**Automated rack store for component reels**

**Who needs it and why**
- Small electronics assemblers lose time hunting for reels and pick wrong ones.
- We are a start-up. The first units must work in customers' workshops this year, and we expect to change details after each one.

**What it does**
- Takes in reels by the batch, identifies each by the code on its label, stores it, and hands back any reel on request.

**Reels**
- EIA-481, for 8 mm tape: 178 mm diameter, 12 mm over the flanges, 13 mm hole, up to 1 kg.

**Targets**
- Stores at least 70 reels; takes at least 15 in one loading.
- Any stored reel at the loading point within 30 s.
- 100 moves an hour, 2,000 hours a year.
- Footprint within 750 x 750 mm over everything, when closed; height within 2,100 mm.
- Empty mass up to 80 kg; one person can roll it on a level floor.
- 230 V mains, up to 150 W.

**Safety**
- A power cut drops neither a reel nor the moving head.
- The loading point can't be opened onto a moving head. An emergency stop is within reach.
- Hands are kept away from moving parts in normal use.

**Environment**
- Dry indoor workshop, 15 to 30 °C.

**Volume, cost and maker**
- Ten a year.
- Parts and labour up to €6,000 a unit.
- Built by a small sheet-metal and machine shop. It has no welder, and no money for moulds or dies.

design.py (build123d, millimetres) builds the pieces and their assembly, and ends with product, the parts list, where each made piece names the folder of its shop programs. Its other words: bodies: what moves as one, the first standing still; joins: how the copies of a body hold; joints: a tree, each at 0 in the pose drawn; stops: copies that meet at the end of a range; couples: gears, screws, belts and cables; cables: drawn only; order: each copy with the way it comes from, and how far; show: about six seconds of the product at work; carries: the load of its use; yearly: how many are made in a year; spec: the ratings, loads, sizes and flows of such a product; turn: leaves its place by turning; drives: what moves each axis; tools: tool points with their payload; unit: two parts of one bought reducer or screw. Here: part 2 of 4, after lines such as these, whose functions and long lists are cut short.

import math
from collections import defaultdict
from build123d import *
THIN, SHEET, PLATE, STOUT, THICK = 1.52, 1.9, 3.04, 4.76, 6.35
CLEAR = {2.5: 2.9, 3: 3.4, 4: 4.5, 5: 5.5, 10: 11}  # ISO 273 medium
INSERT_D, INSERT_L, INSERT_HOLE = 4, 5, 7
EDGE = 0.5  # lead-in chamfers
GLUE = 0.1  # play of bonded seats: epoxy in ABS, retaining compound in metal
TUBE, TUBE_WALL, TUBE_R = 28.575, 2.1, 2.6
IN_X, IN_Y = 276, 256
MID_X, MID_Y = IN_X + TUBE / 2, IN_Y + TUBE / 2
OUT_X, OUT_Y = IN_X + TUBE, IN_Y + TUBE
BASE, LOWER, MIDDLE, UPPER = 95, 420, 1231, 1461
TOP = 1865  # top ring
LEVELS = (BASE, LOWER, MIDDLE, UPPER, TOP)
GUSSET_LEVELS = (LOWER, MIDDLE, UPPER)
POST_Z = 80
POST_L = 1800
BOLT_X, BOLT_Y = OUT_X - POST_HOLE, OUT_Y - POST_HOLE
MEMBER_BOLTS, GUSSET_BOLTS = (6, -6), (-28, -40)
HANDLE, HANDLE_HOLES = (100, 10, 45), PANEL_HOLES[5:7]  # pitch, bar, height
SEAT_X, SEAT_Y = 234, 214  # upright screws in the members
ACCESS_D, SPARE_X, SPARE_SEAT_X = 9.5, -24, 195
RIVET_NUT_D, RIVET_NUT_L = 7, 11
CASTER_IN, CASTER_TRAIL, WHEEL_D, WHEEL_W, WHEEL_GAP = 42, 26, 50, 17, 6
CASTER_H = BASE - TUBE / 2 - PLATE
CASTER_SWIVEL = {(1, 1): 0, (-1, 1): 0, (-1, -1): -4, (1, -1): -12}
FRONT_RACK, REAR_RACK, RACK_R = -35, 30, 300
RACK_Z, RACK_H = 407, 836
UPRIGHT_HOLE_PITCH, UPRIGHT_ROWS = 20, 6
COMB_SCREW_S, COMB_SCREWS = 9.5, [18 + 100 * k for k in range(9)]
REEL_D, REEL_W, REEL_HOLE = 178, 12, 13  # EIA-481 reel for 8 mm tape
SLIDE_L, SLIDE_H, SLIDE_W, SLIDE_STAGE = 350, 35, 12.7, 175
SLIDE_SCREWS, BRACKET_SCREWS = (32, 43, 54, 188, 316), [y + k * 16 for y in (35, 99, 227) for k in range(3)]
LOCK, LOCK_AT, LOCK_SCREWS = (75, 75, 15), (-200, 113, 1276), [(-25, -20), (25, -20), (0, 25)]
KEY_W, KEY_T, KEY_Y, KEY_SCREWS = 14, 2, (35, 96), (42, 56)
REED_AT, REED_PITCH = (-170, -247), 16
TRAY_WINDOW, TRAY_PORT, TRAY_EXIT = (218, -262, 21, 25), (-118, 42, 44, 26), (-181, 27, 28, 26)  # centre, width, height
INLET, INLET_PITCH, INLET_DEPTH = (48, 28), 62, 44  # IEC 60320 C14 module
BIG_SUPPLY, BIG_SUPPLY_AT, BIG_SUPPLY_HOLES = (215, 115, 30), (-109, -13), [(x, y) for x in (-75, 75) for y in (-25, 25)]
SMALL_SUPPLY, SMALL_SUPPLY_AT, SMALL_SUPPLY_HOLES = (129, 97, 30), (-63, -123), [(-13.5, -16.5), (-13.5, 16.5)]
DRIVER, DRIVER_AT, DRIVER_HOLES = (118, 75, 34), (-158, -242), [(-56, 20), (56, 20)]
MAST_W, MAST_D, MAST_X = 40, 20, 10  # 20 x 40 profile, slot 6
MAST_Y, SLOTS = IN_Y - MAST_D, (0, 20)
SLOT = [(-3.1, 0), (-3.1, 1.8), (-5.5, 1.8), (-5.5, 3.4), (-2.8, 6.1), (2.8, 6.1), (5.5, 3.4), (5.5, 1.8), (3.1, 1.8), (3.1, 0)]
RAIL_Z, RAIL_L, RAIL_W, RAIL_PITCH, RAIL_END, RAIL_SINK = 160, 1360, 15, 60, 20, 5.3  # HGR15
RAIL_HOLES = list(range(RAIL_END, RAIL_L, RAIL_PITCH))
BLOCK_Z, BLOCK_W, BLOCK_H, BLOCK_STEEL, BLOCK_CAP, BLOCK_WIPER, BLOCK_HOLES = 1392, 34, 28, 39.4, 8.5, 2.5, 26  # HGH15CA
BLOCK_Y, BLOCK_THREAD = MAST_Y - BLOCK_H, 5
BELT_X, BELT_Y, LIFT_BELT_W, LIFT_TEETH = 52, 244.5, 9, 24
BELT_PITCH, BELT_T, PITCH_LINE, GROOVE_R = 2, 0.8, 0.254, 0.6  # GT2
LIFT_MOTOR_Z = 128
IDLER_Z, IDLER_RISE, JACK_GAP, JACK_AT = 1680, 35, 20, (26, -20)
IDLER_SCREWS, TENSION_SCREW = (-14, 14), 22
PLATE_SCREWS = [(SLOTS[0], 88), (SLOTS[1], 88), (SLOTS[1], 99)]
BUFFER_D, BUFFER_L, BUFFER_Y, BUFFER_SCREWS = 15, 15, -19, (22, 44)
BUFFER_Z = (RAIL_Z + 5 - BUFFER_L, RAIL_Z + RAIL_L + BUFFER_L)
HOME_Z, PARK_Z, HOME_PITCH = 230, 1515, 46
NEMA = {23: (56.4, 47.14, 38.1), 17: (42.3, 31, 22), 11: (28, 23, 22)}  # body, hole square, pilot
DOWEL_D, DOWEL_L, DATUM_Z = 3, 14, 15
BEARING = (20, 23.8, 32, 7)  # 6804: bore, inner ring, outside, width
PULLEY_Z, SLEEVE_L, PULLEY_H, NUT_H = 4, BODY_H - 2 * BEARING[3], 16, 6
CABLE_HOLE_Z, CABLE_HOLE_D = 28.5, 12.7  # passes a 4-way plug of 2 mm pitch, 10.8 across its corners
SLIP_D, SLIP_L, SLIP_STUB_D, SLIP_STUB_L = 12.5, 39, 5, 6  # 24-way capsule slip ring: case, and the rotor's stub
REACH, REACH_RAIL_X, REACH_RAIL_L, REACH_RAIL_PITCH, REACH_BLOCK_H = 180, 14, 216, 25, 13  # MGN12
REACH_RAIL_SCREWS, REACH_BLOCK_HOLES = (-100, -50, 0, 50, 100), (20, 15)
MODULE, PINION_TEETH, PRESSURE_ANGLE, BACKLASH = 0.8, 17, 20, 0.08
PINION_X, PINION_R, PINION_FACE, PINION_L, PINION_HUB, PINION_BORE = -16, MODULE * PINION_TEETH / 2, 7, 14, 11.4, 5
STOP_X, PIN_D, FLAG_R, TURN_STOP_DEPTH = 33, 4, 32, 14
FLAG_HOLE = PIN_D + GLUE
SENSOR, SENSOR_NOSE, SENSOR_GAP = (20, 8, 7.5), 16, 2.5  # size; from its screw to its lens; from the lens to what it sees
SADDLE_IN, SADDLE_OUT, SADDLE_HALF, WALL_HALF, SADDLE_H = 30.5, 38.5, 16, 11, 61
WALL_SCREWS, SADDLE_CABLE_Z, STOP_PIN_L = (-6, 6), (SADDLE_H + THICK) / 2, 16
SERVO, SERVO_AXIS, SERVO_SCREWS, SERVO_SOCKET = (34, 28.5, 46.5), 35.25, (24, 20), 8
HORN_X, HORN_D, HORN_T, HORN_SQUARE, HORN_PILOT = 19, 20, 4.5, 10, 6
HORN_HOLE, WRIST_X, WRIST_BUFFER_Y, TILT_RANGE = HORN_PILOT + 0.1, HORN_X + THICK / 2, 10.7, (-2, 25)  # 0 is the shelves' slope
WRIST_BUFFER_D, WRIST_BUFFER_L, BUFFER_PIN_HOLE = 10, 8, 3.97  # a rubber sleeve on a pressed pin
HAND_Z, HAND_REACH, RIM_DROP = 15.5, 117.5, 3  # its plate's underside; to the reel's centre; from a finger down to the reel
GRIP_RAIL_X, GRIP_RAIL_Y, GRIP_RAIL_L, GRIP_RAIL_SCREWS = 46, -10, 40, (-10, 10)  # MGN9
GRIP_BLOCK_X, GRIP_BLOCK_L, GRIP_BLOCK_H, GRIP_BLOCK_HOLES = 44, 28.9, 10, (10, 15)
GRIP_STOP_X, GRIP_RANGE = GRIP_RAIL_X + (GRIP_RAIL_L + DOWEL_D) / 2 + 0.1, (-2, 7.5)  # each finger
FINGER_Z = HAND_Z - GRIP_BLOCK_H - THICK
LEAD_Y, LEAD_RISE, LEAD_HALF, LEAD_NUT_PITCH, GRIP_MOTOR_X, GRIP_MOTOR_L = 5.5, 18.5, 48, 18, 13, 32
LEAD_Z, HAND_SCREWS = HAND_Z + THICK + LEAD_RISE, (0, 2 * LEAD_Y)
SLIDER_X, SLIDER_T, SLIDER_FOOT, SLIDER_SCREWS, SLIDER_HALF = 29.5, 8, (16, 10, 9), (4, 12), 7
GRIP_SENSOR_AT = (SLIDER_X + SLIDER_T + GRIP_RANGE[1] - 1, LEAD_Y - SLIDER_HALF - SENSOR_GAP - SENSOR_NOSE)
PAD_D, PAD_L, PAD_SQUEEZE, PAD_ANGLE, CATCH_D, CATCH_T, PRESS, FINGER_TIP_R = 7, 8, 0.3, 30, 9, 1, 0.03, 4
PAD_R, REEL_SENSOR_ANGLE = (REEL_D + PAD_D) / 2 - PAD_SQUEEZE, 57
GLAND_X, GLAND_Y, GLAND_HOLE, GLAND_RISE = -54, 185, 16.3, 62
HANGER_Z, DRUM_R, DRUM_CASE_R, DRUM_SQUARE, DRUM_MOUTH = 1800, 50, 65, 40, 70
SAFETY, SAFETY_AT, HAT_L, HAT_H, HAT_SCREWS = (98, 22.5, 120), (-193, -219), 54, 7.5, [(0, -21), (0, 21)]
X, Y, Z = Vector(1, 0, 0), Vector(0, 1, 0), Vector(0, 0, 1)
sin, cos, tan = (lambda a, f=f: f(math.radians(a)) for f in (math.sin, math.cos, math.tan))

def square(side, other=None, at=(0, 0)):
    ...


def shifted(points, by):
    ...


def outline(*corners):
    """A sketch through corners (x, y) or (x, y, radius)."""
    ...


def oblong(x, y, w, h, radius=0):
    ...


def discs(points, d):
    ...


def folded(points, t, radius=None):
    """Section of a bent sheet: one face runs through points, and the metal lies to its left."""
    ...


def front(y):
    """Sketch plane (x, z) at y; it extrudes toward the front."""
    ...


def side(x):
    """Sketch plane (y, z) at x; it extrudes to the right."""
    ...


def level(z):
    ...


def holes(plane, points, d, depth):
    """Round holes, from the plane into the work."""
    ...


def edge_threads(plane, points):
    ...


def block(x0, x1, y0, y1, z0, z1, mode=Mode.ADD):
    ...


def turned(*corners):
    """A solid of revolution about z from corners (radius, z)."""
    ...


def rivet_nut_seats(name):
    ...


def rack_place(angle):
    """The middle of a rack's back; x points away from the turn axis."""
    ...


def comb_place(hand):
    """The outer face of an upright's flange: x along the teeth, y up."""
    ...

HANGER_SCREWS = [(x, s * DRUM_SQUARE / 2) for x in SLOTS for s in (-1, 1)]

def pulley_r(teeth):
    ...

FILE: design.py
def make_reach_pinion():
    base, root, tip = PINION_R * cos(PRESSURE_ANGLE), PINION_R - 1.25 * MODULE, PINION_R + MODULE
    involute = lambda r: math.tan(a := math.acos(base / max(r, base))) - a
    half = lambda r: math.degrees((math.pi * MODULE / 2 - BACKLASH) / (2 * PINION_R) + involute(PINION_R) - involute(r))
    point = lambda r, tooth, s: (r * cos(a := 360 * tooth / PINION_TEETH + s * half(r)), r * sin(a))
    radii = [base + (tip - base) * k / 4 for k in range(5)]
    with BuildPart() as pinion:
        with BuildSketch():
            with BuildLine():
                for k in range(PINION_TEETH):
                    for s in (-1, 1):
                        Line(point(root, k, s), point(base, k, s))
                        Spline(*[point(r, k, s) for r in radii])
                    RadiusArc(point(tip, k, 1), point(tip, k, -1), tip)
                    RadiusArc(point(root, k + 1, -1), point(root, k, 1), root)
            make_face()
        extrude(amount=PINION_FACE)
        extrude(discs([(0, 0)], PINION_HUB), PINION_L)
        holes(level(PINION_L), [(0, 0)], PINION_BORE, PINION_L)
        holes(side(PINION_HUB / 2), [(0, (PINION_FACE + PINION_L) / 2)], 3, PINION_HUB / 2)
    return pinion.part


WALL_SEATS = [Plane((s * SADDLE_OUT, 0, THICK / 2), Y, X * s) for s in (-1, 1)]


def saddle_plate():
    """The saddle and the wrist's deck, between two walls that are screwed to their ends."""
    half = [(SADDLE_IN, -SADDLE_HALF), (SADDLE_OUT, -WALL_HALF), (SADDLE_OUT, WALL_HALF), (SADDLE_IN, SADDLE_HALF)]
    extrude(outline(*half, *[(-x, -y) for x, y in half]), THICK)
    for seat in WALL_SEATS:
        edge_threads(seat, [(y, 0) for y in WALL_SCREWS])


def make_saddle():
    with BuildPart() as saddle:
        saddle_plate()
        holes(level(THICK), [(PINION_X, 0)], NEMA[11][2] + 0.3, THICK)
        holes(level(THICK), square(NEMA[11][1], at=(PINION_X, 0)), CLEAR[2.5], THICK)
        holes(level(THICK), square(*REACH_BLOCK_HOLES, at=(REACH_RAIL_X, 0)), CLEAR[3], THICK)
        holes(level(THICK), [(STOP_X, 0)], FLAG_HOLE, THICK)
    return saddle.part


def make_saddle_wall():
    with BuildPart() as wall:
        extrude(oblong(0, (SADDLE_H + THICK) / 2, 2 * WALL_HALF, SADDLE_H + THICK + PLATE, 2), PLATE)
        holes(level(PLATE), [(y, z + THICK / 2) for y in WALL_SCREWS for z in (0, SADDLE_H)], CLEAR[3], PLATE)
        holes(level(PLATE), [(0, SADDLE_CABLE_Z)], CABLE_HOLE_D, PLATE)
    return wall.part


def make_wrist_deck():
    with BuildPart() as deck:
        saddle_plate()
        holes(level(THICK), square(*SERVO_SCREWS), CLEAR[2.5], THICK)
        holes(level(THICK), [(SERVO_SOCKET, 0)], CABLE_HOLE_D, THICK)
        holes(level(THICK), [(s * WRIST_X, WRIST_BUFFER_Y) for s in (-1, 1)], BUFFER_PIN_HOLE, THICK)
    return deck.part


HAND_SEAT = Plane((0, HAND_Z, 0), X, Y)


def make_wrist_cheek():
    """On the servo's horn or idler; without power its heel comes to rest on a buffer."""
    with BuildPart() as plate:
        extrude(outline((-11, HAND_Z), (16, HAND_Z), (16, -6, 6), (-2, -20, 6), (-2, -32, 3), (-11, -32, 3)), THICK / 2, both=True)
        holes(level(THICK / 2), square(HORN_SQUARE), CLEAR[3], THICK)
        holes(level(THICK / 2), [(0, 0)], HORN_HOLE, THICK)
        edge_threads(HAND_SEAT, [(y, 0) for y in HAND_SCREWS])
    return plate.part


def make_hand_plate():
    middle, end, back = HORN_X + THICK + 1, GRIP_STOP_X + 4, LEAD_Y + NEMA[11][0] / 2
    ahead, behind, (x, y) = GRIP_RAIL_Y - 6, GRIP_RAIL_Y + 7, GRIP_SENSOR_AT
    half = [(middle, back, 2), (middle, behind, 1), (end, behind, 3), (end, ahead, 3)]
    ear = [(x + 6, ahead, 2), (x + 6, y - 5, 3), (x - 6, y - 5, 3), (x - 6, ahead, 2)]
    bay = [(middle, ahead, 6), (10, ahead + 3, 6), (-10, ahead + 3, 6), (-middle, ahead, 6)]  # round the rims of the stored reels
    with BuildPart() as plate:
        extrude(outline(*half, *ear, *bay, *[(-u, v, r) for u, v, r in half[::-1]]), THICK)
        holes(level(THICK), [(s * WRIST_X, v) for s in (-1, 1) for v in HAND_SCREWS], CLEAR[3], THICK)
        holes(level(THICK), [(s * GRIP_RAIL_X + k, GRIP_RAIL_Y) for s in (-1, 1) for k in GRIP_RAIL_SCREWS] + [GRIP_SENSOR_AT], 3, THICK)
        holes(level(THICK), [(s * GRIP_STOP_X, GRIP_RAIL_Y) for s in (-1, 1)], DOWEL_D + GLUE, THICK)
    return plate.part


def make_grip_motor_bracket():
    body, pitch, pilot = NEMA[11]
    with BuildPart() as bracket:
        extrude(Plane.XZ * folded([(GRIP_MOTOR_X, LEAD_RISE + body / 2 + 1), (GRIP_MOTOR_X, 0), (HORN_X + THICK + 1, 0)], SHEET), body / 2 + 0.5, both=True)
        holes(side(GRIP_MOTOR_X + SHEET), [(0, LEAD_RISE)], pilot + 0.5, SHEET)
        holes(side(GRIP_MOTOR_X + SHEET), square(pitch, at=(0, LEAD_RISE)), CLEAR[2.5], SHEET)
        holes(level(SHEET), [(WRIST_X, y - LEAD_Y) for y in HAND_SCREWS], CLEAR[3], SHEET)
    return bracket.part


def make_grip_slider():
    """It stands on a finger and holds its lead nut."""
    (length, width, low), nut = SLIDER_FOOT, LEAD_Z - FINGER_Z - THICK
    half = [(width / 2, 0), (width / 2, low + 6), (SLIDER_HALF, low + 8), (SLIDER_HALF, nut + 14, 3)]
    with BuildPart() as slider:
        extrude(Plane.YZ * outline(*half, *[(-p[0], *p[1:]) for p in half[::-1]]), SLIDER_T)
        extrude(Plane.XZ * outline((SLIDER_T, 0), (length, 0), (length, low), (SLIDER_T, low + 6)), width / 2, both=True)
        holes(side(SLIDER_T), [(0, nut)], 8.4, SLIDER_T)
        holes(side(SLIDER_T), [(0, nut + s * LEAD_NUT_PITCH / 2) for s in (-1, 1)], INSERT_D, SLIDER_T)
        holes(level(INSERT_HOLE), [(x, 0) for x in SLIDER_SCREWS], INSERT_D, INSERT_HOLE)
    return slider.part


def round_reel(radius, angle):
    """A point of the hand, from the centre of the reel that it holds."""
    return radius * cos(angle), radius * sin(angle) - HAND_REACH


FINGER_PINS = [round_reel(PAD_R, s * PAD_ANGLE) for s in (-1, 1)]
REEL_SENSOR_AT = round_reel(REEL_D / 2 + 2 * SENSOR_GAP + SENSOR_NOSE, REEL_SENSOR_ANGLE)


def make_finger():
    """It lies over the reel and passes outside the combs; turned over, it is the left one."""
    (x, far), (_, near) = FINGER_PINS
    out, heel, inner = x + FINGER_TIP_R, LEAD_Y + SLIDER_FOOT[1] / 2, x - 12
    with BuildPart() as finger:
        extrude(outline((SLIDER_X, heel, 1), (SLIDER_X + SLIDER_FOOT[0], heel, 3), (60, -6, 12), (out, near + 10, 12), (out, far), (x - FINGER_TIP_R, far),
                        (inner, near, 20), (46, -32, 20), (SLIDER_X, GRIP_RAIL_Y - 12, 3)), THICK)
        extrude(discs([(x, far)], 2 * FINGER_TIP_R), THICK)
        holes(level(THICK), square(*GRIP_BLOCK_HOLES, at=(GRIP_BLOCK_X, GRIP_RAIL_Y)) + [(SLIDER_X + k, LEAD_Y) for k in SLIDER_SCREWS], CLEAR[3], THICK)
        holes(level(THICK), FINGER_PINS, PIN_D, THICK)
        holes(level(THICK), [REEL_SENSOR_AT], 3, THICK)
    return finger.part


def make_finger_pin():
    """Its pad presses on the edge of the reel's upper flange, and its foot reaches under that flange."""
    r, top = (PIN_D + PRESS) / 2, PAD_L + THICK
    with BuildPart() as pin:
        turned((0, -CATCH_T), (CATCH_D / 2, -CATCH_T), (CATCH_D / 2, 0), (r, 0), (r, top - EDGE), (r - EDGE, top), (0, top))
    return pin.part


# ---------------------------------------------------------------- bought parts

CAP_HEAD = {2.5: (4.5, 2), 3: (5.5, 2.5), 4: (7, 3), 5: (8.5, 4)}  # ISO 4762: head, key
BUTTON_HEAD = {3: (5.7, 1.65, 2), 4: (7.6, 2.2, 2.5), 5: (9.5, 2.75, 3)}  # ISO 7380: head, height, key
NUT = {3: (5.5, 2.4), 4: (7, 3.2)}  # ISO 4032: flats, height
LOCK_NUT = {4: (7, 3.2, 5), 5: (8, 4.7, 6.2), 10: (16, 8.4, 11.4)}  # ISO 10511: flats, hexagon, height
PITCH = {2.5: 0.45, 3: 0.5, 4: 0.7, 5: 0.8, 10: 1.5, 16: 1.5, 20: 1, 22: 1}
WASHER = 1


def hexagon(flats):
    with BuildSketch() as sketch:
        RegularPolygon(flats / 2, 6, major_radius=False)
    return sketch.sketch


def shank(d, length):
    return [(d / 2, 0), (d / 2, 0.12 * d - length), (0.38 * d, -length), (0, -length)]


def make_cap_screw(d, length, washer=0):
    (head, key), low = CAP_HEAD[d], WASHER if washer else 0
    collar = [(head / 2, low), (washer / 2, low), (washer / 2, 0)] if washer else [(head / 2, 0)]
    with BuildPart() as screw:
        turned((0, low + d), (head / 2 - d / 10, low + d), (head / 2, low + 0.9 * d), *collar, *shank(d, length - low))
        extrude(level(low + d) * hexagon(key), -0.55 * d, mode=Mode.SUBTRACT)
    return screw.part


def make_button_screw(d, length):
    head, height, key = BUTTON_HEAD[d]
    with BuildPart() as screw:
        with BuildSketch(Plane.XZ):
            with BuildLine():
                Polyline((head / 2, 0.15 * height), (head / 2, 0), *shank(d, length), (0, height), (0.62 * key, height))
                RadiusArc((0.62 * key, height), (head / 2, 0.15 * height), 0.6 * head)
            make_face()
        revolve(axis=Axis.Z)
        extrude(level(height) * hexagon(key), -0.6 * height, mode=Mode.SUBTRACT)
    return screw.part


def make_set_screw(d, length):
    with BuildPart() as screw:
        turned((0, 0), *shank(d, length))
        extrude(hexagon(d / 2), -0.4 * length, mode=Mode.SUBTRACT)
    return screw.part


def make_nut(d):
    flats, height = NUT[d]
    with BuildPart() as nut:
        extrude(hexagon(flats), height)
        holes(level(height), [(0, 0)], d, height)
    return nut.part


def make_lock_nut(d):
    flats, low, height = LOCK_NUT[d]
    with BuildPart() as nut:
        extrude(hexagon(flats), low)
        turned((0, low), (0.47 * flats, low), (0.4 * flats, height), (0, height))
        holes(level(height), [(0, 0)], d, height)
    return nut.part


def make_sleeve(bore, outside, z0, z1):
    """Washers, inserts, standoffs, pins and bushes."""
    with BuildPart() as sleeve:
        turned((bore / 2, z0), (outside / 2, z0), (outside / 2, z1), (bore / 2, z1))
    return sleeve.part


def make_bearing_ring(d, gap):
    r, width = BEARING[1] / 2 + gap, BEARING[3]
    with BuildPart() as ring:
        turned((d / 2, 0), (r, 0), (r, width / 2 - 1.5), (r + 1.5, width / 2), (r, width / 2 + 1.5), (r, width), (d / 2, width))
    return ring.part


def make_clinch_nut():
    with BuildPart() as nut:
        turned((2, -0.9), (2.73, -0.9), (2.73, 0), (3.95, 0), (3.95, 2), (2, 2))
    return nut.part


def make_rivet_nut():
    with BuildPart() as nut:
        turned((2.5, 0), (RIVET_NUT_D / 2 + 0.03, 0), (RIVET_NUT_D / 2 + 0.03, -TUBE_WALL), (RIVET_NUT_D / 2 - 0.1, -RIVET_NUT_L), (2.5, -RIVET_NUT_L))
    return nut.part


def make_slot_nut(d, ball=0):
    """z = 0 is the mast's face; the slot runs along x. A sprung ball on the slot's floor keeps it where it is put."""
    half = [(2.9, -0.6), (2.9, -1.8), (4.8, -1.8), (4.8, -3.4), (3.3, -4.9)]
    with BuildPart() as nut:
        extrude(side(-5) * outline(*half, *[(-u, v) for u, v in half[::-1]]), 10 + 2 * ball)
        holes(level(0), [(0, 0)], d, 5)
        if ball:
            with Locations((4 + ball, 0, ball / 2 - max(v for _, v in SLOT))):
                Sphere(ball / 2)
    return nut.part


def make_buffer(d, height, thread, stud):
    with BuildPart() as buffer:
        turned((0, height), (d / 2, height, 1), (d / 2, 0), *shank(thread, stud))
    return buffer.part


def make_gland():
    with BuildPart() as gland:
        turned((0, -8), (8, -8), (8, 0), (7.6, 0), (7.6, 5.5), (10.6, 5.5), (10.6, 19), (7.6, 25), (0, 25))
        extrude(hexagon(19), 3.5)
        holes(level(25), [(0, 0)], 8.5, 33)
    return gland.part


def make_gland_nut():
    with BuildPart() as nut:
        extrude(hexagon(20), 4.5)
        holes(level(4.5), [(0, 0)], 16, 4.5)
    return nut.part


def make_shaft_nut():
    with BuildPart() as nut:  # DIN 981 KM4
        turned((10, 0), (13, 0), (16, -1.5), (16, -NUT_H), (10, -NUT_H))
        with PolarLocations(16, 4):
            Box(4, 4, 3 * NUT_H, mode=Mode.SUBTRACT)
    return nut.part


AXLE = (-CASTER_TRAIL, WHEEL_D / 2)
FORK_HALF = WHEEL_GAP / 2 + WHEEL_W + 1


def make_caster_stem():
    with BuildPart() as stem:
        turned((0, CASTER_H - 12), (5, CASTER_H - 12), (5, CASTER_H - 7), (19, CASTER_H - 7), (19, CASTER_H, 2), (5, CASTER_H), (5, CASTER_H + 16), (0, CASTER_H + 16))
    return stem.part


def make_caster_fork():
    top = CASTER_H - 7
    with BuildPart() as fork:
        extrude(Plane.YZ * outline((21, top, 3), (-24, top, 3), (-42, 54, 3), (AXLE[0] - 8, AXLE[1] - 8, 6), (AXLE[0] + 6, AXLE[1] - 8, 6), (21, 54, 3)), FORK_HALF + 2, both=True)
        block(-FORK_HALF, FORK_HALF, -60, 30, 0, top - 8, Mode.SUBTRACT)
        extrude(Plane.YZ * discs([AXLE], 6), FORK_HALF + 3, both=True)
        holes(level(top), [(0, 0)], 10.1, 5.1)
    return fork.part


def make_caster_pedal():
    under = CASTER_H - 15
    with BuildPart() as pedal:
        extrude(Plane.YZ * outline((-20, under), (-33, under, 3), (-73, 45, 1), (-72, 40, 1), (-36, 54), (-20, 54)), 12, both=True)
        extrude(Plane.YZ * discs([(-69 + 4 * k, 46.4 + 1.8 * k) for k in range(3)], 2), 9, both=True)
    return pedal.part


def make_caster_wheel():
    half = [(3.05, FORK_HALF - 0.2), (8, FORK_HALF - 0.2), (8, FORK_HALF - 4), (18, FORK_HALF - 4), (18, FORK_HALF - 1), (WHEEL_D / 2, FORK_HALF - 1, 4), (WHEEL_D / 2, WHEEL_GAP / 2, 4), (8, WHEEL_GAP / 2)]
    with BuildPart() as wheel:
        turned(*half, *[(p[0], -p[1], *p[2:]) for p in half[::-1]])
    return wheel.part


def make_bow_handle():
    """It stands on z = 0, with its bar along x."""
    pitch, bar, height = HANDLE
    out, inner = (pitch + bar) / 2, (pitch - bar) / 2
    with BuildPart() as handle:
        extrude(Plane.XZ * outline((-out, 0), (-out, height, 12), (out, height, 12), (out, 0), (inner, 0), (inner, height - bar, 4), (-inner, height - bar, 4), (-inner, 0)), bar / 2, both=True)
        holes(level(12), [(s * pitch / 2, 0) for s in (-1, 1)], 5, 12)
    return handle.part


def channel(web, lips, half, length, t=1.2):
    inner = web + math.copysign(t, lips - web)
    top = [(web, half, 2.4), (lips, half), (lips, half - t), (inner, half - t, 1.2)]
    extrude(Plane.XZ * outline(*top, *[(p[0], -p[1], *p[2:]) for p in top[::-1]]), -length)


def slide_lugs(x0, x1, y):
    for z in (-7, 4.5):
        block(x0, x1, y, y + 6, z, z + 2.5)


def make_slide_outer():
    with BuildPart() as outer:
        channel(SLIDE_W, 2.5, SLIDE_H / 2, SLIDE_L)
        block(3, SLIDE_W, SLIDE_L - 2, SLIDE_L, -13, 13)
        slide_lugs(8.6, SLIDE_W, SLIDE_L - SLIDE_STAGE - 16)
        holes(side(SLIDE_W), [(y, 0) for y in BRACKET_SCREWS], CLEAR[4], 1.2)
    return outer.part


def make_slide_runner():
    with BuildPart() as runner:
        channel(8.1, 2.5, SLIDE_H / 2 - 1.25, SLIDE_L - 2)
        for z in (-11, 9.05):
            block(2.5, 7, 0, SLIDE_L - 2, z, z + 1.95)
        block(0.5, 7, SLIDE_L - 4, SLIDE_L - 2, -8, 8)
        slide_lugs(8, 11, SLIDE_L - 10)
        slide_lugs(3.4, 7, SLIDE_L - SLIDE_STAGE - 16)
    return runner.part


def make_slide_inner():
    spots = [(y, 0) for y in SLIDE_SCREWS]
    with BuildPart() as inner:
        channel(0, 6.85, 9, SLIDE_L - 4)
        block(1, 6.5, 0, 4, -7, 7)
        slide_lugs(1, 6, SLIDE_L - 10)
        extrude(side(0) * discs(spots, 6), 3)
        holes(side(3), spots, 4, 3)
    return inner.part


def rail_section(width, height, groove, play=0):
    w = width / 2 + play
    half = [(w, -play), (w, groove[0] - play), (w - groove[2], groove[0] + groove[2]), (w - groove[2], groove[1] - groove[2] - play), (w, groove[1] - play), (w, height + play)]
    return outline(*half, *[(-u, v) for u, v in half[::-1]])


LIFT_GROOVE, REACH_GROOVE, GRIP_GROOVE = (5.5, 12, 1.8), (4.6, 6.8, 0.8), (3.6, 5.5, 0.6)


def make_lift_rail():
    """Along z, standing on y = 0."""
    with BuildPart() as rail:
        extrude(rail_section(RAIL_W, RAIL_W, LIFT_GROOVE), RAIL_L)
        holes(front(0), [(0, z) for z in RAIL_HOLES], CLEAR[4], RAIL_W)
        holes(front(RAIL_W - RAIL_SINK), [(0, z) for z in RAIL_HOLES], 7.5, RAIL_SINK)
    return rail.part


def block_slice(inset, z0, z1):
    extrude(level(z0) * oblong(0, (BLOCK_H - inset + 4.3) / 2, BLOCK_W - inset, BLOCK_H - inset - 4.3, 1), z1 - z0)
    extrude(level(z0) * rail_section(RAIL_W, RAIL_W, LIFT_GROOVE, 0.03), z1 - z0, mode=Mode.SUBTRACT)


BALL_RETURNS, RETURN_D = [(-12.5, 12), (12.5, 12)], 4


def make_lift_block():
    with BuildPart() as steel:
        block_slice(0, -BLOCK_STEEL / 2, BLOCK_STEEL / 2)
        for s in (-1, 1):
            block(s * 2.5, s * 8, BLOCK_H - 0.5, BLOCK_H, -BLOCK_STEEL, BLOCK_STEEL, Mode.SUBTRACT)
        holes(front(BLOCK_H - BLOCK_THREAD), square(BLOCK_HOLES), 4, BLOCK_THREAD)
        holes(level(BLOCK_STEEL / 2), BALL_RETURNS, RETURN_D, BLOCK_STEEL)
    return steel.part


def make_block_end_caps():
    with BuildPart() as caps:
        block_slice(0.8, BLOCK_STEEL / 2, BLOCK_STEEL / 2 + BLOCK_CAP)
        extrude(discs(BALL_RETURNS, RETURN_D), BLOCK_STEEL / 2)
        mirror(about=Plane.XY)
    return caps.part


def make_block_seals():
    end = BLOCK_STEEL / 2 + BLOCK_CAP
    with BuildPart() as seals:
        block_slice(1.6, end, end + BLOCK_WIPER)
        for s in (-1, 1):
            block(s * 8, s * 15, 3.5, 4.3, 0, end + BLOCK_WIPER)
        mirror(about=Plane.XY)
    return seals.part


def make_reach_rail():
    spots = [(0, k * REACH_RAIL_PITCH) for k in range(-4, 5)]
    with BuildPart() as rail:
        extrude(Plane.XZ * rail_section(12, 8, REACH_GROOVE), REACH_RAIL_L / 2, both=True)
        holes(level(8), spots, 3.5, 8)
        holes(level(8), spots, 6, 4.5)
    return rail.part


def make_reach_block():
    with BuildPart() as steel:
        block(-13.5, 13.5, -10.85, 10.85, 3, REACH_BLOCK_H)
        block(-13, 13, -17.35, 17.35, 3, REACH_BLOCK_H - 0.5)
        extrude(Plane.XZ * rail_section(12, 8, REACH_GROOVE, 0.03), 20, both=True, mode=Mode.SUBTRACT)
        holes(level(REACH_BLOCK_H), square(*REACH_BLOCK_HOLES), 3, 4)
    return steel.part


def make_grip_rail():
    spots = [(x, 0) for x in GRIP_RAIL_SCREWS]
    with BuildPart() as rail:
        extrude(Plane.YZ * rail_section(9, 6.5, GRIP_GROOVE), GRIP_RAIL_L / 2, both=True)
        holes(level(6.5), spots, 3.5, 6.5)
        holes(level(6.5), spots, 6, 3.5)
    return rail.part


def make_grip_block():
    with BuildPart() as steel:
        block(-9.45, 9.45, -10, 10, 2, GRIP_BLOCK_H)
        block(-GRIP_BLOCK_L / 2, GRIP_BLOCK_L / 2, -9.7, 9.7, 2, GRIP_BLOCK_H - 0.3)
        extrude(Plane.YZ * rail_section(9, 6.5, GRIP_GROOVE, 0.03), 20, both=True, mode=Mode.SUBTRACT)
        holes(level(GRIP_BLOCK_H), square(*GRIP_BLOCK_HOLES), 3, 3.2)
    return steel.part


HORN_SEATS = [Plane((s * HORN_X, 0, SERVO_AXIS), Y, X * s) for s in (-1, 1)]

def make_wrist_servo():
    with BuildPart() as case:
        extrude(Plane.YZ * oblong(0, SERVO[2] / 2, *SERVO[1:], 2), SERVO[0] / 2, both=True)
        for seat in HORN_SEATS:
            holes(seat, [(0, 0)], HORN_D + 0.4, HORN_T + 0.05)
            holes(seat, [(0, 0)], 8.06, HORN_X)
        holes(level(4.5), square(*SERVO_SCREWS), 2.5, 4.5)
        extrude(oblong(SERVO_SOCKET, 0, 5, 10), 6, mode=Mode.SUBTRACT)
    return case.part


def make_wrist_horn():
    """The horn and the idler opposite it, joined through the case"""
    with BuildPart() as horn:
        for seat in HORN_SEATS:
            extrude(seat * discs([(0, 0)], 8), -HORN_X)
            extrude(seat * discs([(0, 0)], HORN_D), -HORN_T)
            extrude(seat * discs([(0, 0)], HORN_PILOT), 2)
            holes(seat, square(HORN_SQUARE), 3, HORN_T)
    return horn.part


def make_stepper(size, length, shaft, thread, through=False):
    body, pitch, pilot = NEMA[size]
    with BuildPart() as motor:
        extrude(oblong(0, 0, body, body), -length)
        chamfer(motor.edges().filter_by(Axis.Z), body / 14)
        extrude(discs([(0, 0)], pilot), 2)
        holes(level(2), [(0, 0)], shaft + 0.06, 2 + (length if through else 20))
        holes(level(0), square(pitch), thread, 4.5)
    return motor.part


LIFT_FLANGE, LIFT_MOTOR_L, BRAKE_L = 5, 76, 36


def make_lift_motor():
    body, pitch, pilot = NEMA[23]
    with BuildPart() as motor:
        extrude(oblong(0, 0, body, body, 4), -LIFT_MOTOR_L)
        for x, y in square(body):
            extrude(level(-LIFT_FLANGE) * oblong(x, y, 21, 21, 4), -LIFT_MOTOR_L, mode=Mode.SUBTRACT)
        extrude(level(-LIFT_MOTOR_L) * discs([(0, 0)], 50), -BRAKE_L)  # brake
        extrude(discs([(0, 0)], pilot), 1.6)
        holes(level(1.6), [(0, 0)], 8.06, 21.6)
        holes(level(0), square(pitch), 5, LIFT_FLANGE)
    return motor.part


def make_motor_shaft(d, length):
    with BuildPart() as shaft:
        turned((0, -20), (d / 2, -20), (d / 2, length - 0.4), (d / 2 - 0.4, length), (0, length))
        block(d / 2 - 0.5, d, -d, d, 3, length, Mode.SUBTRACT)
    return shaft.part


def make_lead_nut():
    with BuildPart() as nut:
        extrude(oblong(0, 0, 26, 12, 4), 3)
        extrude(discs([(0, 0)], 8), -8)
        holes(level(3), [(0, 0)], 5.06, 11)
        holes(level(3), [(s * LEAD_NUT_PITCH / 2, 0) for s in (-1, 1)], 3.2, 3)
    return nut.part


def make_pulley(teeth, bore, width, length, hub=0, screw=3, ways=(X,)):
    r = pulley_r(teeth)
    with BuildPart() as pulley:
        with BuildSketch():
            Circle(r)
            with PolarLocations(r - 0.15, teeth):
                Circle(GROOVE_R, mode=Mode.SUBTRACT)
        extrude(amount=width + 2)
        for z in (0, width + 2):
            extrude(level(z) * discs([(0, 0)], 2 * r + 4), 1)
        if hub:
            extrude(level(width + 2) * discs([(0, 0)], hub), length - width - 2)
            for way in ways:
                holes(Plane(way * hub / 2 + Z * (length - 3.5), z_dir=way), [(0, 0)], screw, hub / 2)
        holes(level(length), [(0, 0)], bore, length)
    return pulley.part


IDLER_CORE = BELT_Y + LIFT_BELT_W / 2 + 2 - MAST_Y


def make_idler_core():
    start = BELT_Y - LIFT_BELT_W / 2 - 1.55 - MAST_Y
    with BuildPart() as core:
        turned((2.55, 0), (7, 0), (7, start), (4.5, start), (4.5, IDLER_CORE), (2.55, IDLER_CORE))
    return core.part


def make_belt(teeth, centres, width):
    """Closed round a pulley at the origin and one at y = centres."""
    lean = math.degrees(math.asin((pulley_r(teeth[0]) - pulley_r(teeth[1])) / centres))
    with BuildPart() as belt:
        with BuildSketch():
            for more, mode in ((BELT_T, Mode.ADD), (0, Mode.SUBTRACT)):
                a, b = (pulley_r(n) + more for n in teeth)
                near, far = [(s * a * cos(lean), a * sin(lean)) for s in (-1, 1)], [(s * b * cos(lean), centres + b * sin(lean)) for s in (-1, 1)]
                with BuildLine():
                    ThreePointArc(near[0], (0, -a), near[1])
                    ThreePointArc(far[0], (0, centres + b), far[1])
                    for ends in zip(near, far):
                        Line(*ends)
                make_face(mode=mode)
        extrude(amount=width / 2, both=True)
    return belt.part


def make_photo_sensor():
    with BuildPart() as sensor:
        extrude(oblong(SENSOR_NOSE - SENSOR[0] / 2, 0, *SENSOR[:2], 1), SENSOR[2])
        holes(side(SENSOR_NOSE), [(0, SENSOR[2] / 2)], 3, 0.5)  # the lens looks along x
        holes(level(SENSOR[2]), [(0, 0)], 3.2, SENSOR[2])
    return sensor.part


def make_lift_home_sensor():
    """x runs up the mast, y to the rear; it senses at the top of its head."""
    with BuildPart() as sensor:
        extrude(oblong(0, 0, HOME_PITCH + 11, 17, 2), 5)
        block(7, 17, -12, 6, 0, 15)
        block(-12, -5, -5, 5, 0, 12)
        holes(level(5), [(s * HOME_PITCH / 2, 0) for s in (-1, 1)], CLEAR[4], 5)
    return sensor.part


def make_reed_sensor():
    with BuildPart() as reed:
        extrude(oblong(0, 0, REED_PITCH + 7, 10, 1), 3)
        block(-8, 8, -18, -4, 0, 9)
        holes(level(3), [(s * REED_PITCH / 2, 0) for s in (-1, 1)], 3.2, 3)
    return reed.part


def make_code_reader():
    with BuildPart() as reader:
        extrude(oblong(0, 0, 46, 36, 4), 26)
        holes(Plane.YX, [(0, 0)], 14, 2)
        holes(level(6), [(-19, 0), (19, 0)], 3, 6)
    return reader.part


def make_stop_button():
    with BuildPart() as button:
        turned((0, -34), (9, -34), (9, -14), (11, -14), (11, 0), (15, 0), (15, 8), (9, 8), (9, 16), (20, 16), (20, 28, 8), (0, 28))
    return button.part


def make_reset_button():
    with BuildPart() as button:
        turned((0, -34), (9, -34), (9, -14), (11, -14), (11, 0), (14.5, 0), (14.5, 10, 2), (11, 10), (11, 8), (0, 8))
    return button.part


def make_hat_rail():  # EN 60715, 35 x 7.5
    half = [(13.5, 0), (13.5, HAT_H - 1), (17.5, HAT_H - 1), (17.5, HAT_H), (12.5, HAT_H), (12.5, 1)]
    with BuildPart() as rail:
        extrude(Plane.XZ * outline(*half, *[(-u, v) for u, v in half[::-1]]), HAT_L / 2, both=True)
        holes(level(1), HAT_SCREWS, CLEAR[4], 1)
    return rail.part


def make_safety_relay():
    """z = 0 is the top of its rail, which two catches hold."""
    length, width, height = SAFETY
    half = [(17.5, 0), (17.5, -1), (16.8, -1), (18, -4), (length / 2, -4), (length / 2, height - 44), (length / 2 - 12, height - 44), (length / 2 - 12, height - 24), (length / 2 - 24, height - 24), (length / 2 - 24, height - 4, 2)]
    with BuildPart() as relay:
        extrude(Plane.XZ * outline(*half, *[(-p[0], *p[1:]) for p in half[::-1]]), width / 2, both=True)
        for step in (0, 1):
            holes(level(height - 44 + 20 * step), [(s * (length / 2 - 6 - 12 * step), y) for s in (-1, 1) for y in (-7.5, -2.5, 2.5, 7.5)], 3.4, 3)
    return relay.part


def make_drawer_lock():
    """It hangs from z = 0; the key enters from the front."""
    with BuildPart() as lock:
        extrude(oblong(0, 0, *LOCK[:2], 3), -LOCK[2])
        extrude(front(-LOCK[1] / 2) * oblong(0, -LOCK[2] / 2, KEY_W + 3, KEY_T + 3), -24, mode=Mode.SUBTRACT)
        holes(level(0), LOCK_SCREWS, 4, 11)
    return lock.part


def make_lock_key():
    with BuildPart() as key:
        extrude(oblong(0, sum(KEY_Y) / 2, KEY_W, KEY_Y[1] - KEY_Y[0], 3), KEY_T)
        extrude(oblong(0, KEY_Y[1] - 7, 8, 6), KEY_T, mode=Mode.SUBTRACT)
        holes(level(KEY_T), [(0, y) for y in KEY_SCREWS], CLEAR[4], KEY_T)
    return key.part


DRUM_Y = MAST_Y - PLATE - GLAND_Y  # from the hanger to the cable


def make_cable_reel():
    """Spring and slip ring next to the hanger, then the drum's case with its mouth below."""
    with BuildPart() as reel:
        turned((0, 0), (DRUM_R, 0), (DRUM_R, DRUM_Y - 16), (DRUM_CASE_R, DRUM_Y - 16, 4), (DRUM_CASE_R, DRUM_Y + 16, 4), (0, DRUM_Y + 16))
        extrude(Plane.XZ * discs([(DRUM_R, DRUM_Y)], 20), DRUM_MOUTH)
        holes(front(-DRUM_MOUTH), [(DRUM_R, DRUM_Y)], 7, 12)
        holes(level(8), square(DRUM_SQUARE), 4, 8)
    return reel.part


def make_slip_ring():
    """The case; its leads leave at the foot, and the rotor's through the stub."""
    with BuildPart() as case:
        extrude(discs([(0, 0)], SLIP_D), SLIP_L)
        holes(level(SLIP_L), [(0, 0)], SLIP_STUB_D + 0.06, SLIP_L / 2)
    return case.part


def make_reel():
    with BuildPart() as reel:
        turned((REEL_HOLE / 2, 0), (REEL_D / 2, 0), (REEL_D / 2, 1.6), (30, 1.6), (30, REEL_W - 1.6), (REEL_D / 2, REEL_W - 1.6), (REEL_D / 2, REEL_W), (REEL_HOLE / 2, REEL_W))
        with PolarLocations(56, 3, start_angle=30):
            Cylinder(17, 3 * REEL_W, mode=Mode.SUBTRACT)
    return reel.part


TERMINAL_BAY, SUPPLY_FLOOR = 15, 6


def supply_case(size, spots, thread):
    length, width, height = size
    block(-length / 2, length / 2, -width / 2, width / 2, 0, height)
    block(length / 2 - TERMINAL_BAY, length, -width, width / 2 - 1.5, SUPPLY_FLOOR, height, Mode.SUBTRACT)
    block(1.5 - length / 2, length / 2 - TERMINAL_BAY - 1, 1 - width / 2, width / 2 - 1.5, SUPPLY_FLOOR, height - 0.8, Mode.SUBTRACT)
    holes(level(5.5), spots, thread, 5.5)


def screw_heads(plane, points):
    """A case's own flush screws with a cross recess."""
    with BuildSketch(plane) as marks:
        with Locations(*points):
            Circle(3.2)
            Circle(2.7, mode=Mode.SUBTRACT)
            for turn in (0, 90):
                Rectangle(3.4, 0.8, rotation=turn)
    extrude(marks.sketch, -0.5, mode=Mode.SUBTRACT)


FAN_AT = (-60, -24)


def make_motor_supply():
    top = level(BIG_SUPPLY[2])
    with BuildPart() as supply:
        supply_case(BIG_SUPPLY, BIG_SUPPLY_HOLES, 4)
        with BuildSketch(top):
            with Locations(FAN_AT):
                for r in (26, 18):
                    Circle(r)
                    Circle(r - 4.5, mode=Mode.SUBTRACT)
                for turn in (0, 90):
                    Rectangle(60, 3, rotation=turn, mode=Mode.SUBTRACT)
                with PolarLocations(7, 4):
                    Circle(1.5)
            with Locations((61, -40), (61, 10)):
                with GridLocations(8, 0, 3, 1):
                    SlotOverall(30, 4, rotation=90)
        extrude(amount=-1, mode=Mode.SUBTRACT)
        screw_heads(top, shifted([(-25, 25), (25, -25)], FAN_AT))
        screw_heads(front(-BIG_SUPPLY[1] / 2), [(-102, 25), (-72, 12)])
    return supply.part


def make_logic_supply():
    length, width, height = SMALL_SUPPLY
    with BuildPart() as supply:
        supply_case(SMALL_SUPPLY, SMALL_SUPPLY_HOLES, 3)
        holes(front(-width / 2), [(x, z) for x in range(-55, 45, 11) for z in (11, 22)], 5, 1)
        vent = extrude(hexagon(5.6), -1, mode=Mode.PRIVATE)
        with Locations((-15, 0, height + 0.1)):
            with HexLocations(3.9, 13, 11):
                add(vent, clean=False, mode=Mode.SUBTRACT)
    return supply.part


def make_slab(length, width, height, radius=0):
    """Simple inner parts of bought units."""
    with BuildPart() as slab:
        extrude(oblong(0, 0, length, width, radius), height)
    return slab.part


TERMINAL_PITCH = 9.5


def make_terminal_strip(poles):
    spots = [(0, (k - (poles - 1) / 2) * TERMINAL_PITCH) for k in range(poles)]
    with BuildPart() as strip:
        extrude(oblong(0, 0, 13, poles * TERMINAL_PITCH + 1.5), 17)
        for _, y in spots:
            block(-5, 7, y - 4, y + 4, 11, 17, Mode.SUBTRACT)
        extrude(level(11) * discs(spots, 6.5), 2.5)
    return strip.part


def make_terminal_cover(poles):
    """A lid with a skirt; no finger passes the slots for the wires (IP2X)."""
    half, out = (poles * TERMINAL_PITCH + 1.5) / 2, TERMINAL_BAY / 2
    with BuildPart() as cover:
        block(-out, out + 1, -half, half, 17, 18)
        block(out, out + 1, -half, half, 9, 17)
        for k in range(poles):
            extrude(side(out) * oblong((k - (poles - 1) / 2) * TERMINAL_PITCH, 11, 4.5, 9, 2), 1, mode=Mode.SUBTRACT)
    return cover.part


def make_lift_driver():
    length, width, height = DRIVER
    with BuildPart() as driver:
        extrude(oblong(0, 0, length, width), 4)
        block(12 - length / 2, length / 2 - 12, -width / 2, width / 2, 4, height)
        for x in range(-42, 43, 7):
            block(x - 2, x + 2, -width / 2, width / 2, 4, 13, Mode.SUBTRACT)
        holes(level(4), DRIVER_HOLES, CLEAR[4], 4)
    return driver.part


def make_plug(poles):
    with BuildPart() as plug:
        extrude(oblong(0, 0, poles * 5.08 + 1, 11, 0.5), 14)
        holes(level(14), [((k - (poles - 1) / 2) * 5.08, 0) for k in range(poles)], 3.4, 3)
    return plug.part


def make_mains_inlet():
    with BuildPart() as inlet:
        extrude(oblong(0, 0, INLET_PITCH + 10, INLET[1] + 3, 4), 3)
        extrude(oblong(0, 0, INLET[0] - 0.6, INLET[1] - 0.6, 1.5), -INLET_DEPTH)
        block(10, 21, -9, 9, 3, 7)
        extrude(level(3) * outline((-21, -8), (3, -8), (3, 3), (-2, 8), (-16, 8), (-21, 3)), -17, mode=Mode.SUBTRACT)
        holes(level(3), [(s * INLET_PITCH / 2, 0) for s in (-1, 1)], CLEAR[3], 3)
    return inlet.part


def make_grommet():
    with BuildPart() as grommet:
        extrude(oblong(0, 0, *TRAY_EXIT[2:], 1), THIN)
        for z in (-1, THIN):
            extrude(level(z) * oblong(0, 0, TRAY_EXIT[2] + 2, TRAY_EXIT[3] + 2, 2), 1)
        extrude(oblong(0, 0, TRAY_EXIT[2] - 3, TRAY_EXIT[3] - 3, 1), 5, both=True, mode=Mode.SUBTRACT)
    return grommet.part


def make_bushing(bore, hole, wall):
    r = hole / 2
    with BuildPart() as bushing:
        turned((bore / 2, -1), (r + 1, -1), (r + 1, 0), (r, 0), (r, wall), (r + 1, wall), (r + 1, wall + 1), (bore / 2, wall + 1))
    return bushing.part


def make_cable_clip(size):
    """Stuck on z = 0; the cables run along x."""
    with BuildPart() as clip:
        extrude(Plane.YZ * oblong(0, size / 2, size, size, 3), 4, both=True)
        extrude(oblong(0, 0, 20, size, 2), 1.5)
        extrude(Plane.YZ * oblong(0, size / 2, size - 3, size - 3, 1.5), 4, both=True, mode=Mode.SUBTRACT)
    return clip.part


# ---------------------------------------------------------------- where each copy goes, in the order of assembly

PLACES, BODIES, JOINS, ORDER = defaultdict(list), defaultdict(list, frame=[]), [], []


def at(x, y, z, way=Z, x_dir=None):
    """A place whose z axis points along way."""
    return Location(Plane((x, y, z), x_dir=x_dir or (Y if abs(way.X) > 0.99 else X), z_dir=way))


def copy_of(piece, place, body="frame"):
    PLACES[piece].append(place)
    BODIES[body].append(f"{piece}-{len(PLACES[piece])}")
    return BODIES[body][-1]


def step(steps, names, *path):
    """The copies come in along path, given from their place outward."""
    steps.append({"put": names, "path": [tuple(move) for move in path]} if path[1:] else {"put": names, "from": tuple(path[0].normalized()), "travel": path[0].length})
    return names


def put(steps, piece, places, *path, body="frame"):
    return step(steps, [copy_of(piece, place, body) for place in places], *path)


def fasten(steps, piece, places, *onward, body="frame", travel=20):
    """Screws, nuts and pins, each along its own axis, and from there onward."""
    ways = defaultdict(list)
    for place in places:
        ways[tuple(round(v, 6) + 0 for v in place.z_axis.direction)].append(place)
    return [name for way, some in ways.items() for name in put(steps, piece, some, Vector(way) * travel, *onward, body=body)]


def group(steps, name, *path):
    """A sub-assembly that is built on the bench and then put in."""
    steps.append({"group": name, "steps": (bench := [])})
    step(steps, ["@" + name], *path)
    return bench


def join(names, other, how):
    JOINS.extend([name, other, how] for name in names)


def lay_member(piece, z, turn, out):
    place = Rot(0, 0, turn) * Pos(0, -out, z)
    bench = group(ORDER, f"{piece.lower()} {len(PLACES[piece]) + 1}", place.y_axis.direction * 3, Z * 40, place.y_axis.direction * 100)
    tube, = put(bench, piece, [place], Z * 30)
    join(fasten(bench, "Rivet nut", [place * Location(seat) for seat in rivet_nut_seats(piece)]), tube, "crimp")


def lay_frame():
    corners = {c: Pos(c[0] * OUT_X, c[1] * OUT_Y) * Rot(0, 0, 90 * k) for k, c in enumerate(CASTER_SWIVEL)}

    def through_posts(heights, out=THIN, way=1):
        return [p for a, b in corners for z in heights for p in (at(a * BOLT_X, b * (OUT_Y + out), z, Y * b * way), at(a * (OUT_X + out), b * BOLT_Y, z, X * a * way))]

    def from_below(z, some=corners):
        return [at(a * x, b * y, z, -Z) for a, b in some for x, y in ((SEAT_X, MID_Y), (MID_X, SEAT_Y))]

    def screw_members(in_front):
        # The ring under the drawer has one screw with a wide washer in each pair of holes.
        for screw, heights in (("Frame screw", [z + k for z in LEVELS if z != MIDDLE for k in MEMBER_BOLTS]), ("Wide washer screw", [MIDDLE + MEMBER_BOLTS[0]])):
            fasten(ORDER, screw, [p for p in through_posts(heights) if (p.position.Y < -OUT_Y) == in_front])

    put(ORDER, "Post", [Pos(0, 0, POST_Z) * corner for corner in corners.values()], Z * 50)
    for z in LEVELS:
        lay_member("Rear member", z, 180, MID_Y)
        for turn in (-90, 90):
            lay_member("Slide member" if z in (BASE, MIDDLE) else "Side member", z, turn, MID_X)
    screw_members(in_front=False)
    lay_mast()  # through the open front
    for z in LEVELS:
        lay_member("Shelf member" if z in (MIDDLE, UPPER) else "Front member", z, 0, MID_Y)
    screw_members(in_front=True)
    for a, b in corners:
        piece = f"{'Front' if b < 0 else 'Rear'} {'left' if a < 0 else 'right'} gusset"
        put(ORDER, piece, [Pos(a * OUT_X, b * OUT_Y, z - TUBE / 2 - SHEET) for z in GUSSET_LEVELS], Vector(-a, -b) * 120)
        fasten(ORDER, "Frame screw", [p for z in GUSSET_LEVELS for p in from_below(z - TUBE / 2 - SHEET, [(a, b)])], X * -a * 150, Y * b * 150, travel=50)
    plain, wide = [z + k for z in (LOWER, UPPER) for k in GUSSET_BOLTS], [MIDDLE + GUSSET_BOLTS[1]]
    fasten(ORDER, "Frame screw", through_posts(plain))
    fasten(ORDER, "Wide washer screw", through_posts(wide))
    fasten(ORDER, "Lock nut M5", through_posts(plain + wide, -SHEET, -1), travel=200)
    put(ORDER, "Caster plate", [Pos(0, 0, CASTER_H) * corner for corner in corners.values()], Z * -30)
    fasten(ORDER, "Frame screw", from_below(CASTER_H))
    for k, place in enumerate(CASTERS, 1):
        step(ORDER, [copy_of("Caster stem", place), copy_of("Caster fork", place, f"caster fork {k}"), copy_of("Caster pedal", place, f"caster fork {k}"),
                     copy_of("Caster wheel", place * at(0, *AXLE, X), f"caster wheel {k}")], Z * -30)
        fasten(ORDER, "Lock nut M10", [place * Pos(0, 0, CASTER_H + PLATE)], -place.position, Y * -400, travel=60)
    under = TOP - TUBE / 2 - PLATE
    put(ORDER, "Anchor lug", [Pos(s * (SEAT_X + SPARE_SEAT_X) / 2, MID_Y, under) for s in (-1, 1)], Z * -30)
    fasten(ORDER, "Frame screw", [at(s * x, MID_Y, under, -Z) for s in (-1, 1) for x in (SPARE_SEAT_X, SEAT_X)])
    put(ORDER, "Bow handle", [at(s * BOLT_X, -OUT_Y - THIN, sum(HANDLE_HOLES) / 2, -Y, Z) for s in (-1, 1)], Y * -50)
    fasten(ORDER, "Frame screw", [at(s * BOLT_X, -OUT_Y, z, Y) for s in (-1, 1) for z in HANDLE_HOLES])


def lay_racks():
    for k, angle in enumerate((FRONT_RACK, 180 - FRONT_RACK, REAR_RACK, 180 - REAR_RACK), 1):
        foot, out = Pos(0, 0, RACK_Z) * rack_place(angle), Vector(cos(angle), sin(angle))
        bench = group(ORDER, f"rack {k}", out * -160, Z * 1500)
        put(bench, "Rack upright", [foot], Z * 30)
        for hand in (-1, 1):
            face = foot * Location(comb_place(hand))
            put(bench, "Comb", [face * Pos(0, 0, -THIN * (hand < 0))], face.z_axis.direction * hand * 30)
            fasten(bench, "Button screw M4x8", [face * at(COMB_SCREW_S, z, hand * THIN, Z * hand) for z in COMB_SCREWS])
            fasten(bench, "Nut M4", [face * at(COMB_SCREW_S, z, -hand * SHEET, Z * -hand, Y) for z in COMB_SCREWS], out * -180)
        spots = [(y, z - RACK_Z) for y in (0, math.copysign(UPRIGHT_HOLE_PITCH, out.X)) for z in (LOWER, MIDDLE)]
        fasten(ORDER, "Frame screw", [foot * at(-SHEET, y, z, -X) for y, z in spots])
        fasten(ORDER, "Lock nut M5", [foot * at(SHEET, y, z, X) for y, z in spots], Z * 60, X * out.X * 120, travel=8)


def lay_mast():
    bench, face, left = group(ORDER, "mast", Y * -600), MAST_Y - PLATE, MAST_X - MAST_W / 2
    stops = [at(0, MAST_Y - THICK, BUFFER_Z[0], -Z, -X), at(0, MAST_Y, BUFFER_Z[1])]
    stop_screws = [(0, BUFFER_Z[0] - k) for k in BUFFER_SCREWS]
    tension_z = IDLER_Z + IDLER_RISE + JACK_GAP
    rail_screws = [(0, RAIL_Z + z) for z in RAIL_HOLES[::4] + RAIL_HOLES[-1:]]
    plate_screws = [(x, z) for x in SLOTS for z in (*[IDLER_Z + k for k in IDLER_SCREWS], tension_z + TENSION_SCREW)] + [(0, BUFFER_Z[1] + k) for k in BUFFER_SCREWS] + shifted(HANGER_SCREWS, (0, HANGER_Z))
    home_screws = [z + s * HOME_PITCH / 2 for z in (HOME_Z, PARK_Z) for s in (-1, 1)]
    mast, = put(bench, "Mast", [Pos(MAST_X, MAST_Y + MAST_D / 2, POST_Z)], Z * 30)
    join(fasten(bench, "Mast pin", [at(MAST_X, MAST_Y, BASE, Y)], travel=30), mast, "glue")
    nuts = [at(x, MAST_Y, z, -Y, Z) for x, z in rail_screws + plate_screws + PLATE_SCREWS + stop_screws] + [at(left, MAST_Y + MAST_D / 2, z, -X, Z) for z in home_screws]
    put(bench, "Slot nut M4", nuts, Z * POST_L)
    put(bench, "Slot nut M5", [at(x, IN_Y, z, Y, Z) for x in SLOTS for z in LEVELS], Z * POST_L)
    put(bench, "Lift rail", [at(0, MAST_Y, RAIL_Z, Z, -X)], Y * -30)
    fasten(bench, "Screw M4x14", [at(x, MAST_Y - RAIL_W + RAIL_SINK, z, -Y) for x, z in rail_screws])
    step(bench, [copy_of(piece, at(0, MAST_Y, BLOCK_Z, Z, -X), "carriage") for piece in ("Lift block", "Block end caps", "Block seals")], Z * 540)
    put(bench, "Motor plate", [at(0, MAST_Y, LIFT_MOTOR_Z, -Y)], Y * -40)
    put(bench, "Idler plate", [Pos(0, MAST_Y, IDLER_Z)], Y * -40)
    put(bench, "Tension bracket", [Pos(0, MAST_Y, tension_z)], Y * -40)
    put(bench, "Cable hanger", [at(0, MAST_Y, HANGER_Z, -Y)], Y * -40)
    for k, place in enumerate(stops, 1):
        stop = group(bench, f"lift stop {k}", Y * -60)
        put(stop, "Stop bracket", [place], Y * -40)
        fasten(stop, "Lift buffer", [place * at(0, BUFFER_Y, 0, -Z)])
        fasten(stop, "Lock nut M4", [place * Pos(0, BUFFER_Y, PLATE)])
    fasten(bench, "Screw M4x8", [at(x, face, z, -Y) for x, z in plate_screws])
    fasten(bench, "Washer screw M4x12", [at(x, MAST_Y - THICK, z, -Y) for x, z in PLATE_SCREWS])
    fasten(bench, "Screw M4x14", [at(x, face - THICK, z, -Y) for x, z in stop_screws])
    drum = at(GLAND_X - DRUM_R, face, HANGER_Z, -Y)
    put(bench, "Cable reel", [drum], Y * -40)
    fasten(bench, "Screw M4x10", [drum * at(x, y, -PLATE, -Z) for x, y in square(DRUM_SQUARE)])
    motor, drive = at(BELT_X, MAST_Y - THICK, LIFT_MOTOR_Z, Y), group(bench, "lift drive", Y * -60)
    wheel = lambda z: at(BELT_X, BELT_Y + LIFT_BELT_W / 2 + 1.5, z, -Y)
    step(drive, [copy_of("Lift motor", motor), copy_of("Lift motor shaft", motor, "lift pulley"), copy_of("Lift motor plug", at(*MOTOR_PLUG, Z, Y))], Y * -40)
    put(drive, "Lift pulley", [wheel(LIFT_MOTOR_Z)], Y * 30, body="lift pulley")
    # One set screw stands on the shaft's flat, the other a quarter turn from it.
    fasten(drive, "Set screw M4x5", [wheel(LIFT_MOTOR_Z) * at(x, y, LIFT_PULLEY_L - 3.5, way) for x, y, way in ((8.5, 0, X), (0, 9, Y))], body="lift pulley")
    fasten(bench, "Screw M4x10", [motor * at(x, y, -LIFT_FLANGE, -Z) for x, y in square(NEMA[23][1])], travel=120)
    step(bench, [copy_of("Idler core", at(BELT_X, MAST_Y, IDLER_Z, Y)), copy_of("Idler pulley", wheel(IDLER_Z), "idler")], Y * 30)
    fasten(bench, "Idler screw", [at(BELT_X, MAST_Y + IDLER_CORE, IDLER_Z, Y)], travel=40)
    fasten(bench, "Lock nut M5", [at(BELT_X, face, IDLER_Z, -Y)])
    bench.append({"put": [copy_of("Lift belt", at(BELT_X, BELT_Y, LIFT_MOTOR_Z, -Y))], "in_place": "wound"})
    fasten(bench, "Idler screw", [at(JACK_AT[0], MAST_Y + JACK_AT[1], tension_z + PLATE)], travel=40)
    fasten(bench, "Lock nut M5", [at(JACK_AT[0], MAST_Y + JACK_AT[1], IDLER_Z + IDLER_RISE - PLATE, -Z)], Y * -40, travel=10)
    put(bench, "Lift home sensor", [at(left, MAST_Y + MAST_D / 2, HOME_Z, -X, Z)], X * -30)
    put(bench, "Park switch", [at(left, MAST_Y + MAST_D / 2, PARK_Z, -X, Z)], X * -30)  # the same flag closes it at the top of the lift
    fasten(bench, "Screw M4x10", [at(left - 5, MAST_Y + MAST_D / 2, z, -X) for z in home_screws])
    fasten(ORDER, "Mast screw", [at(x, IN_Y + TUBE_WALL, z, Y) for x in SLOTS for z in LEVELS], travel=40)
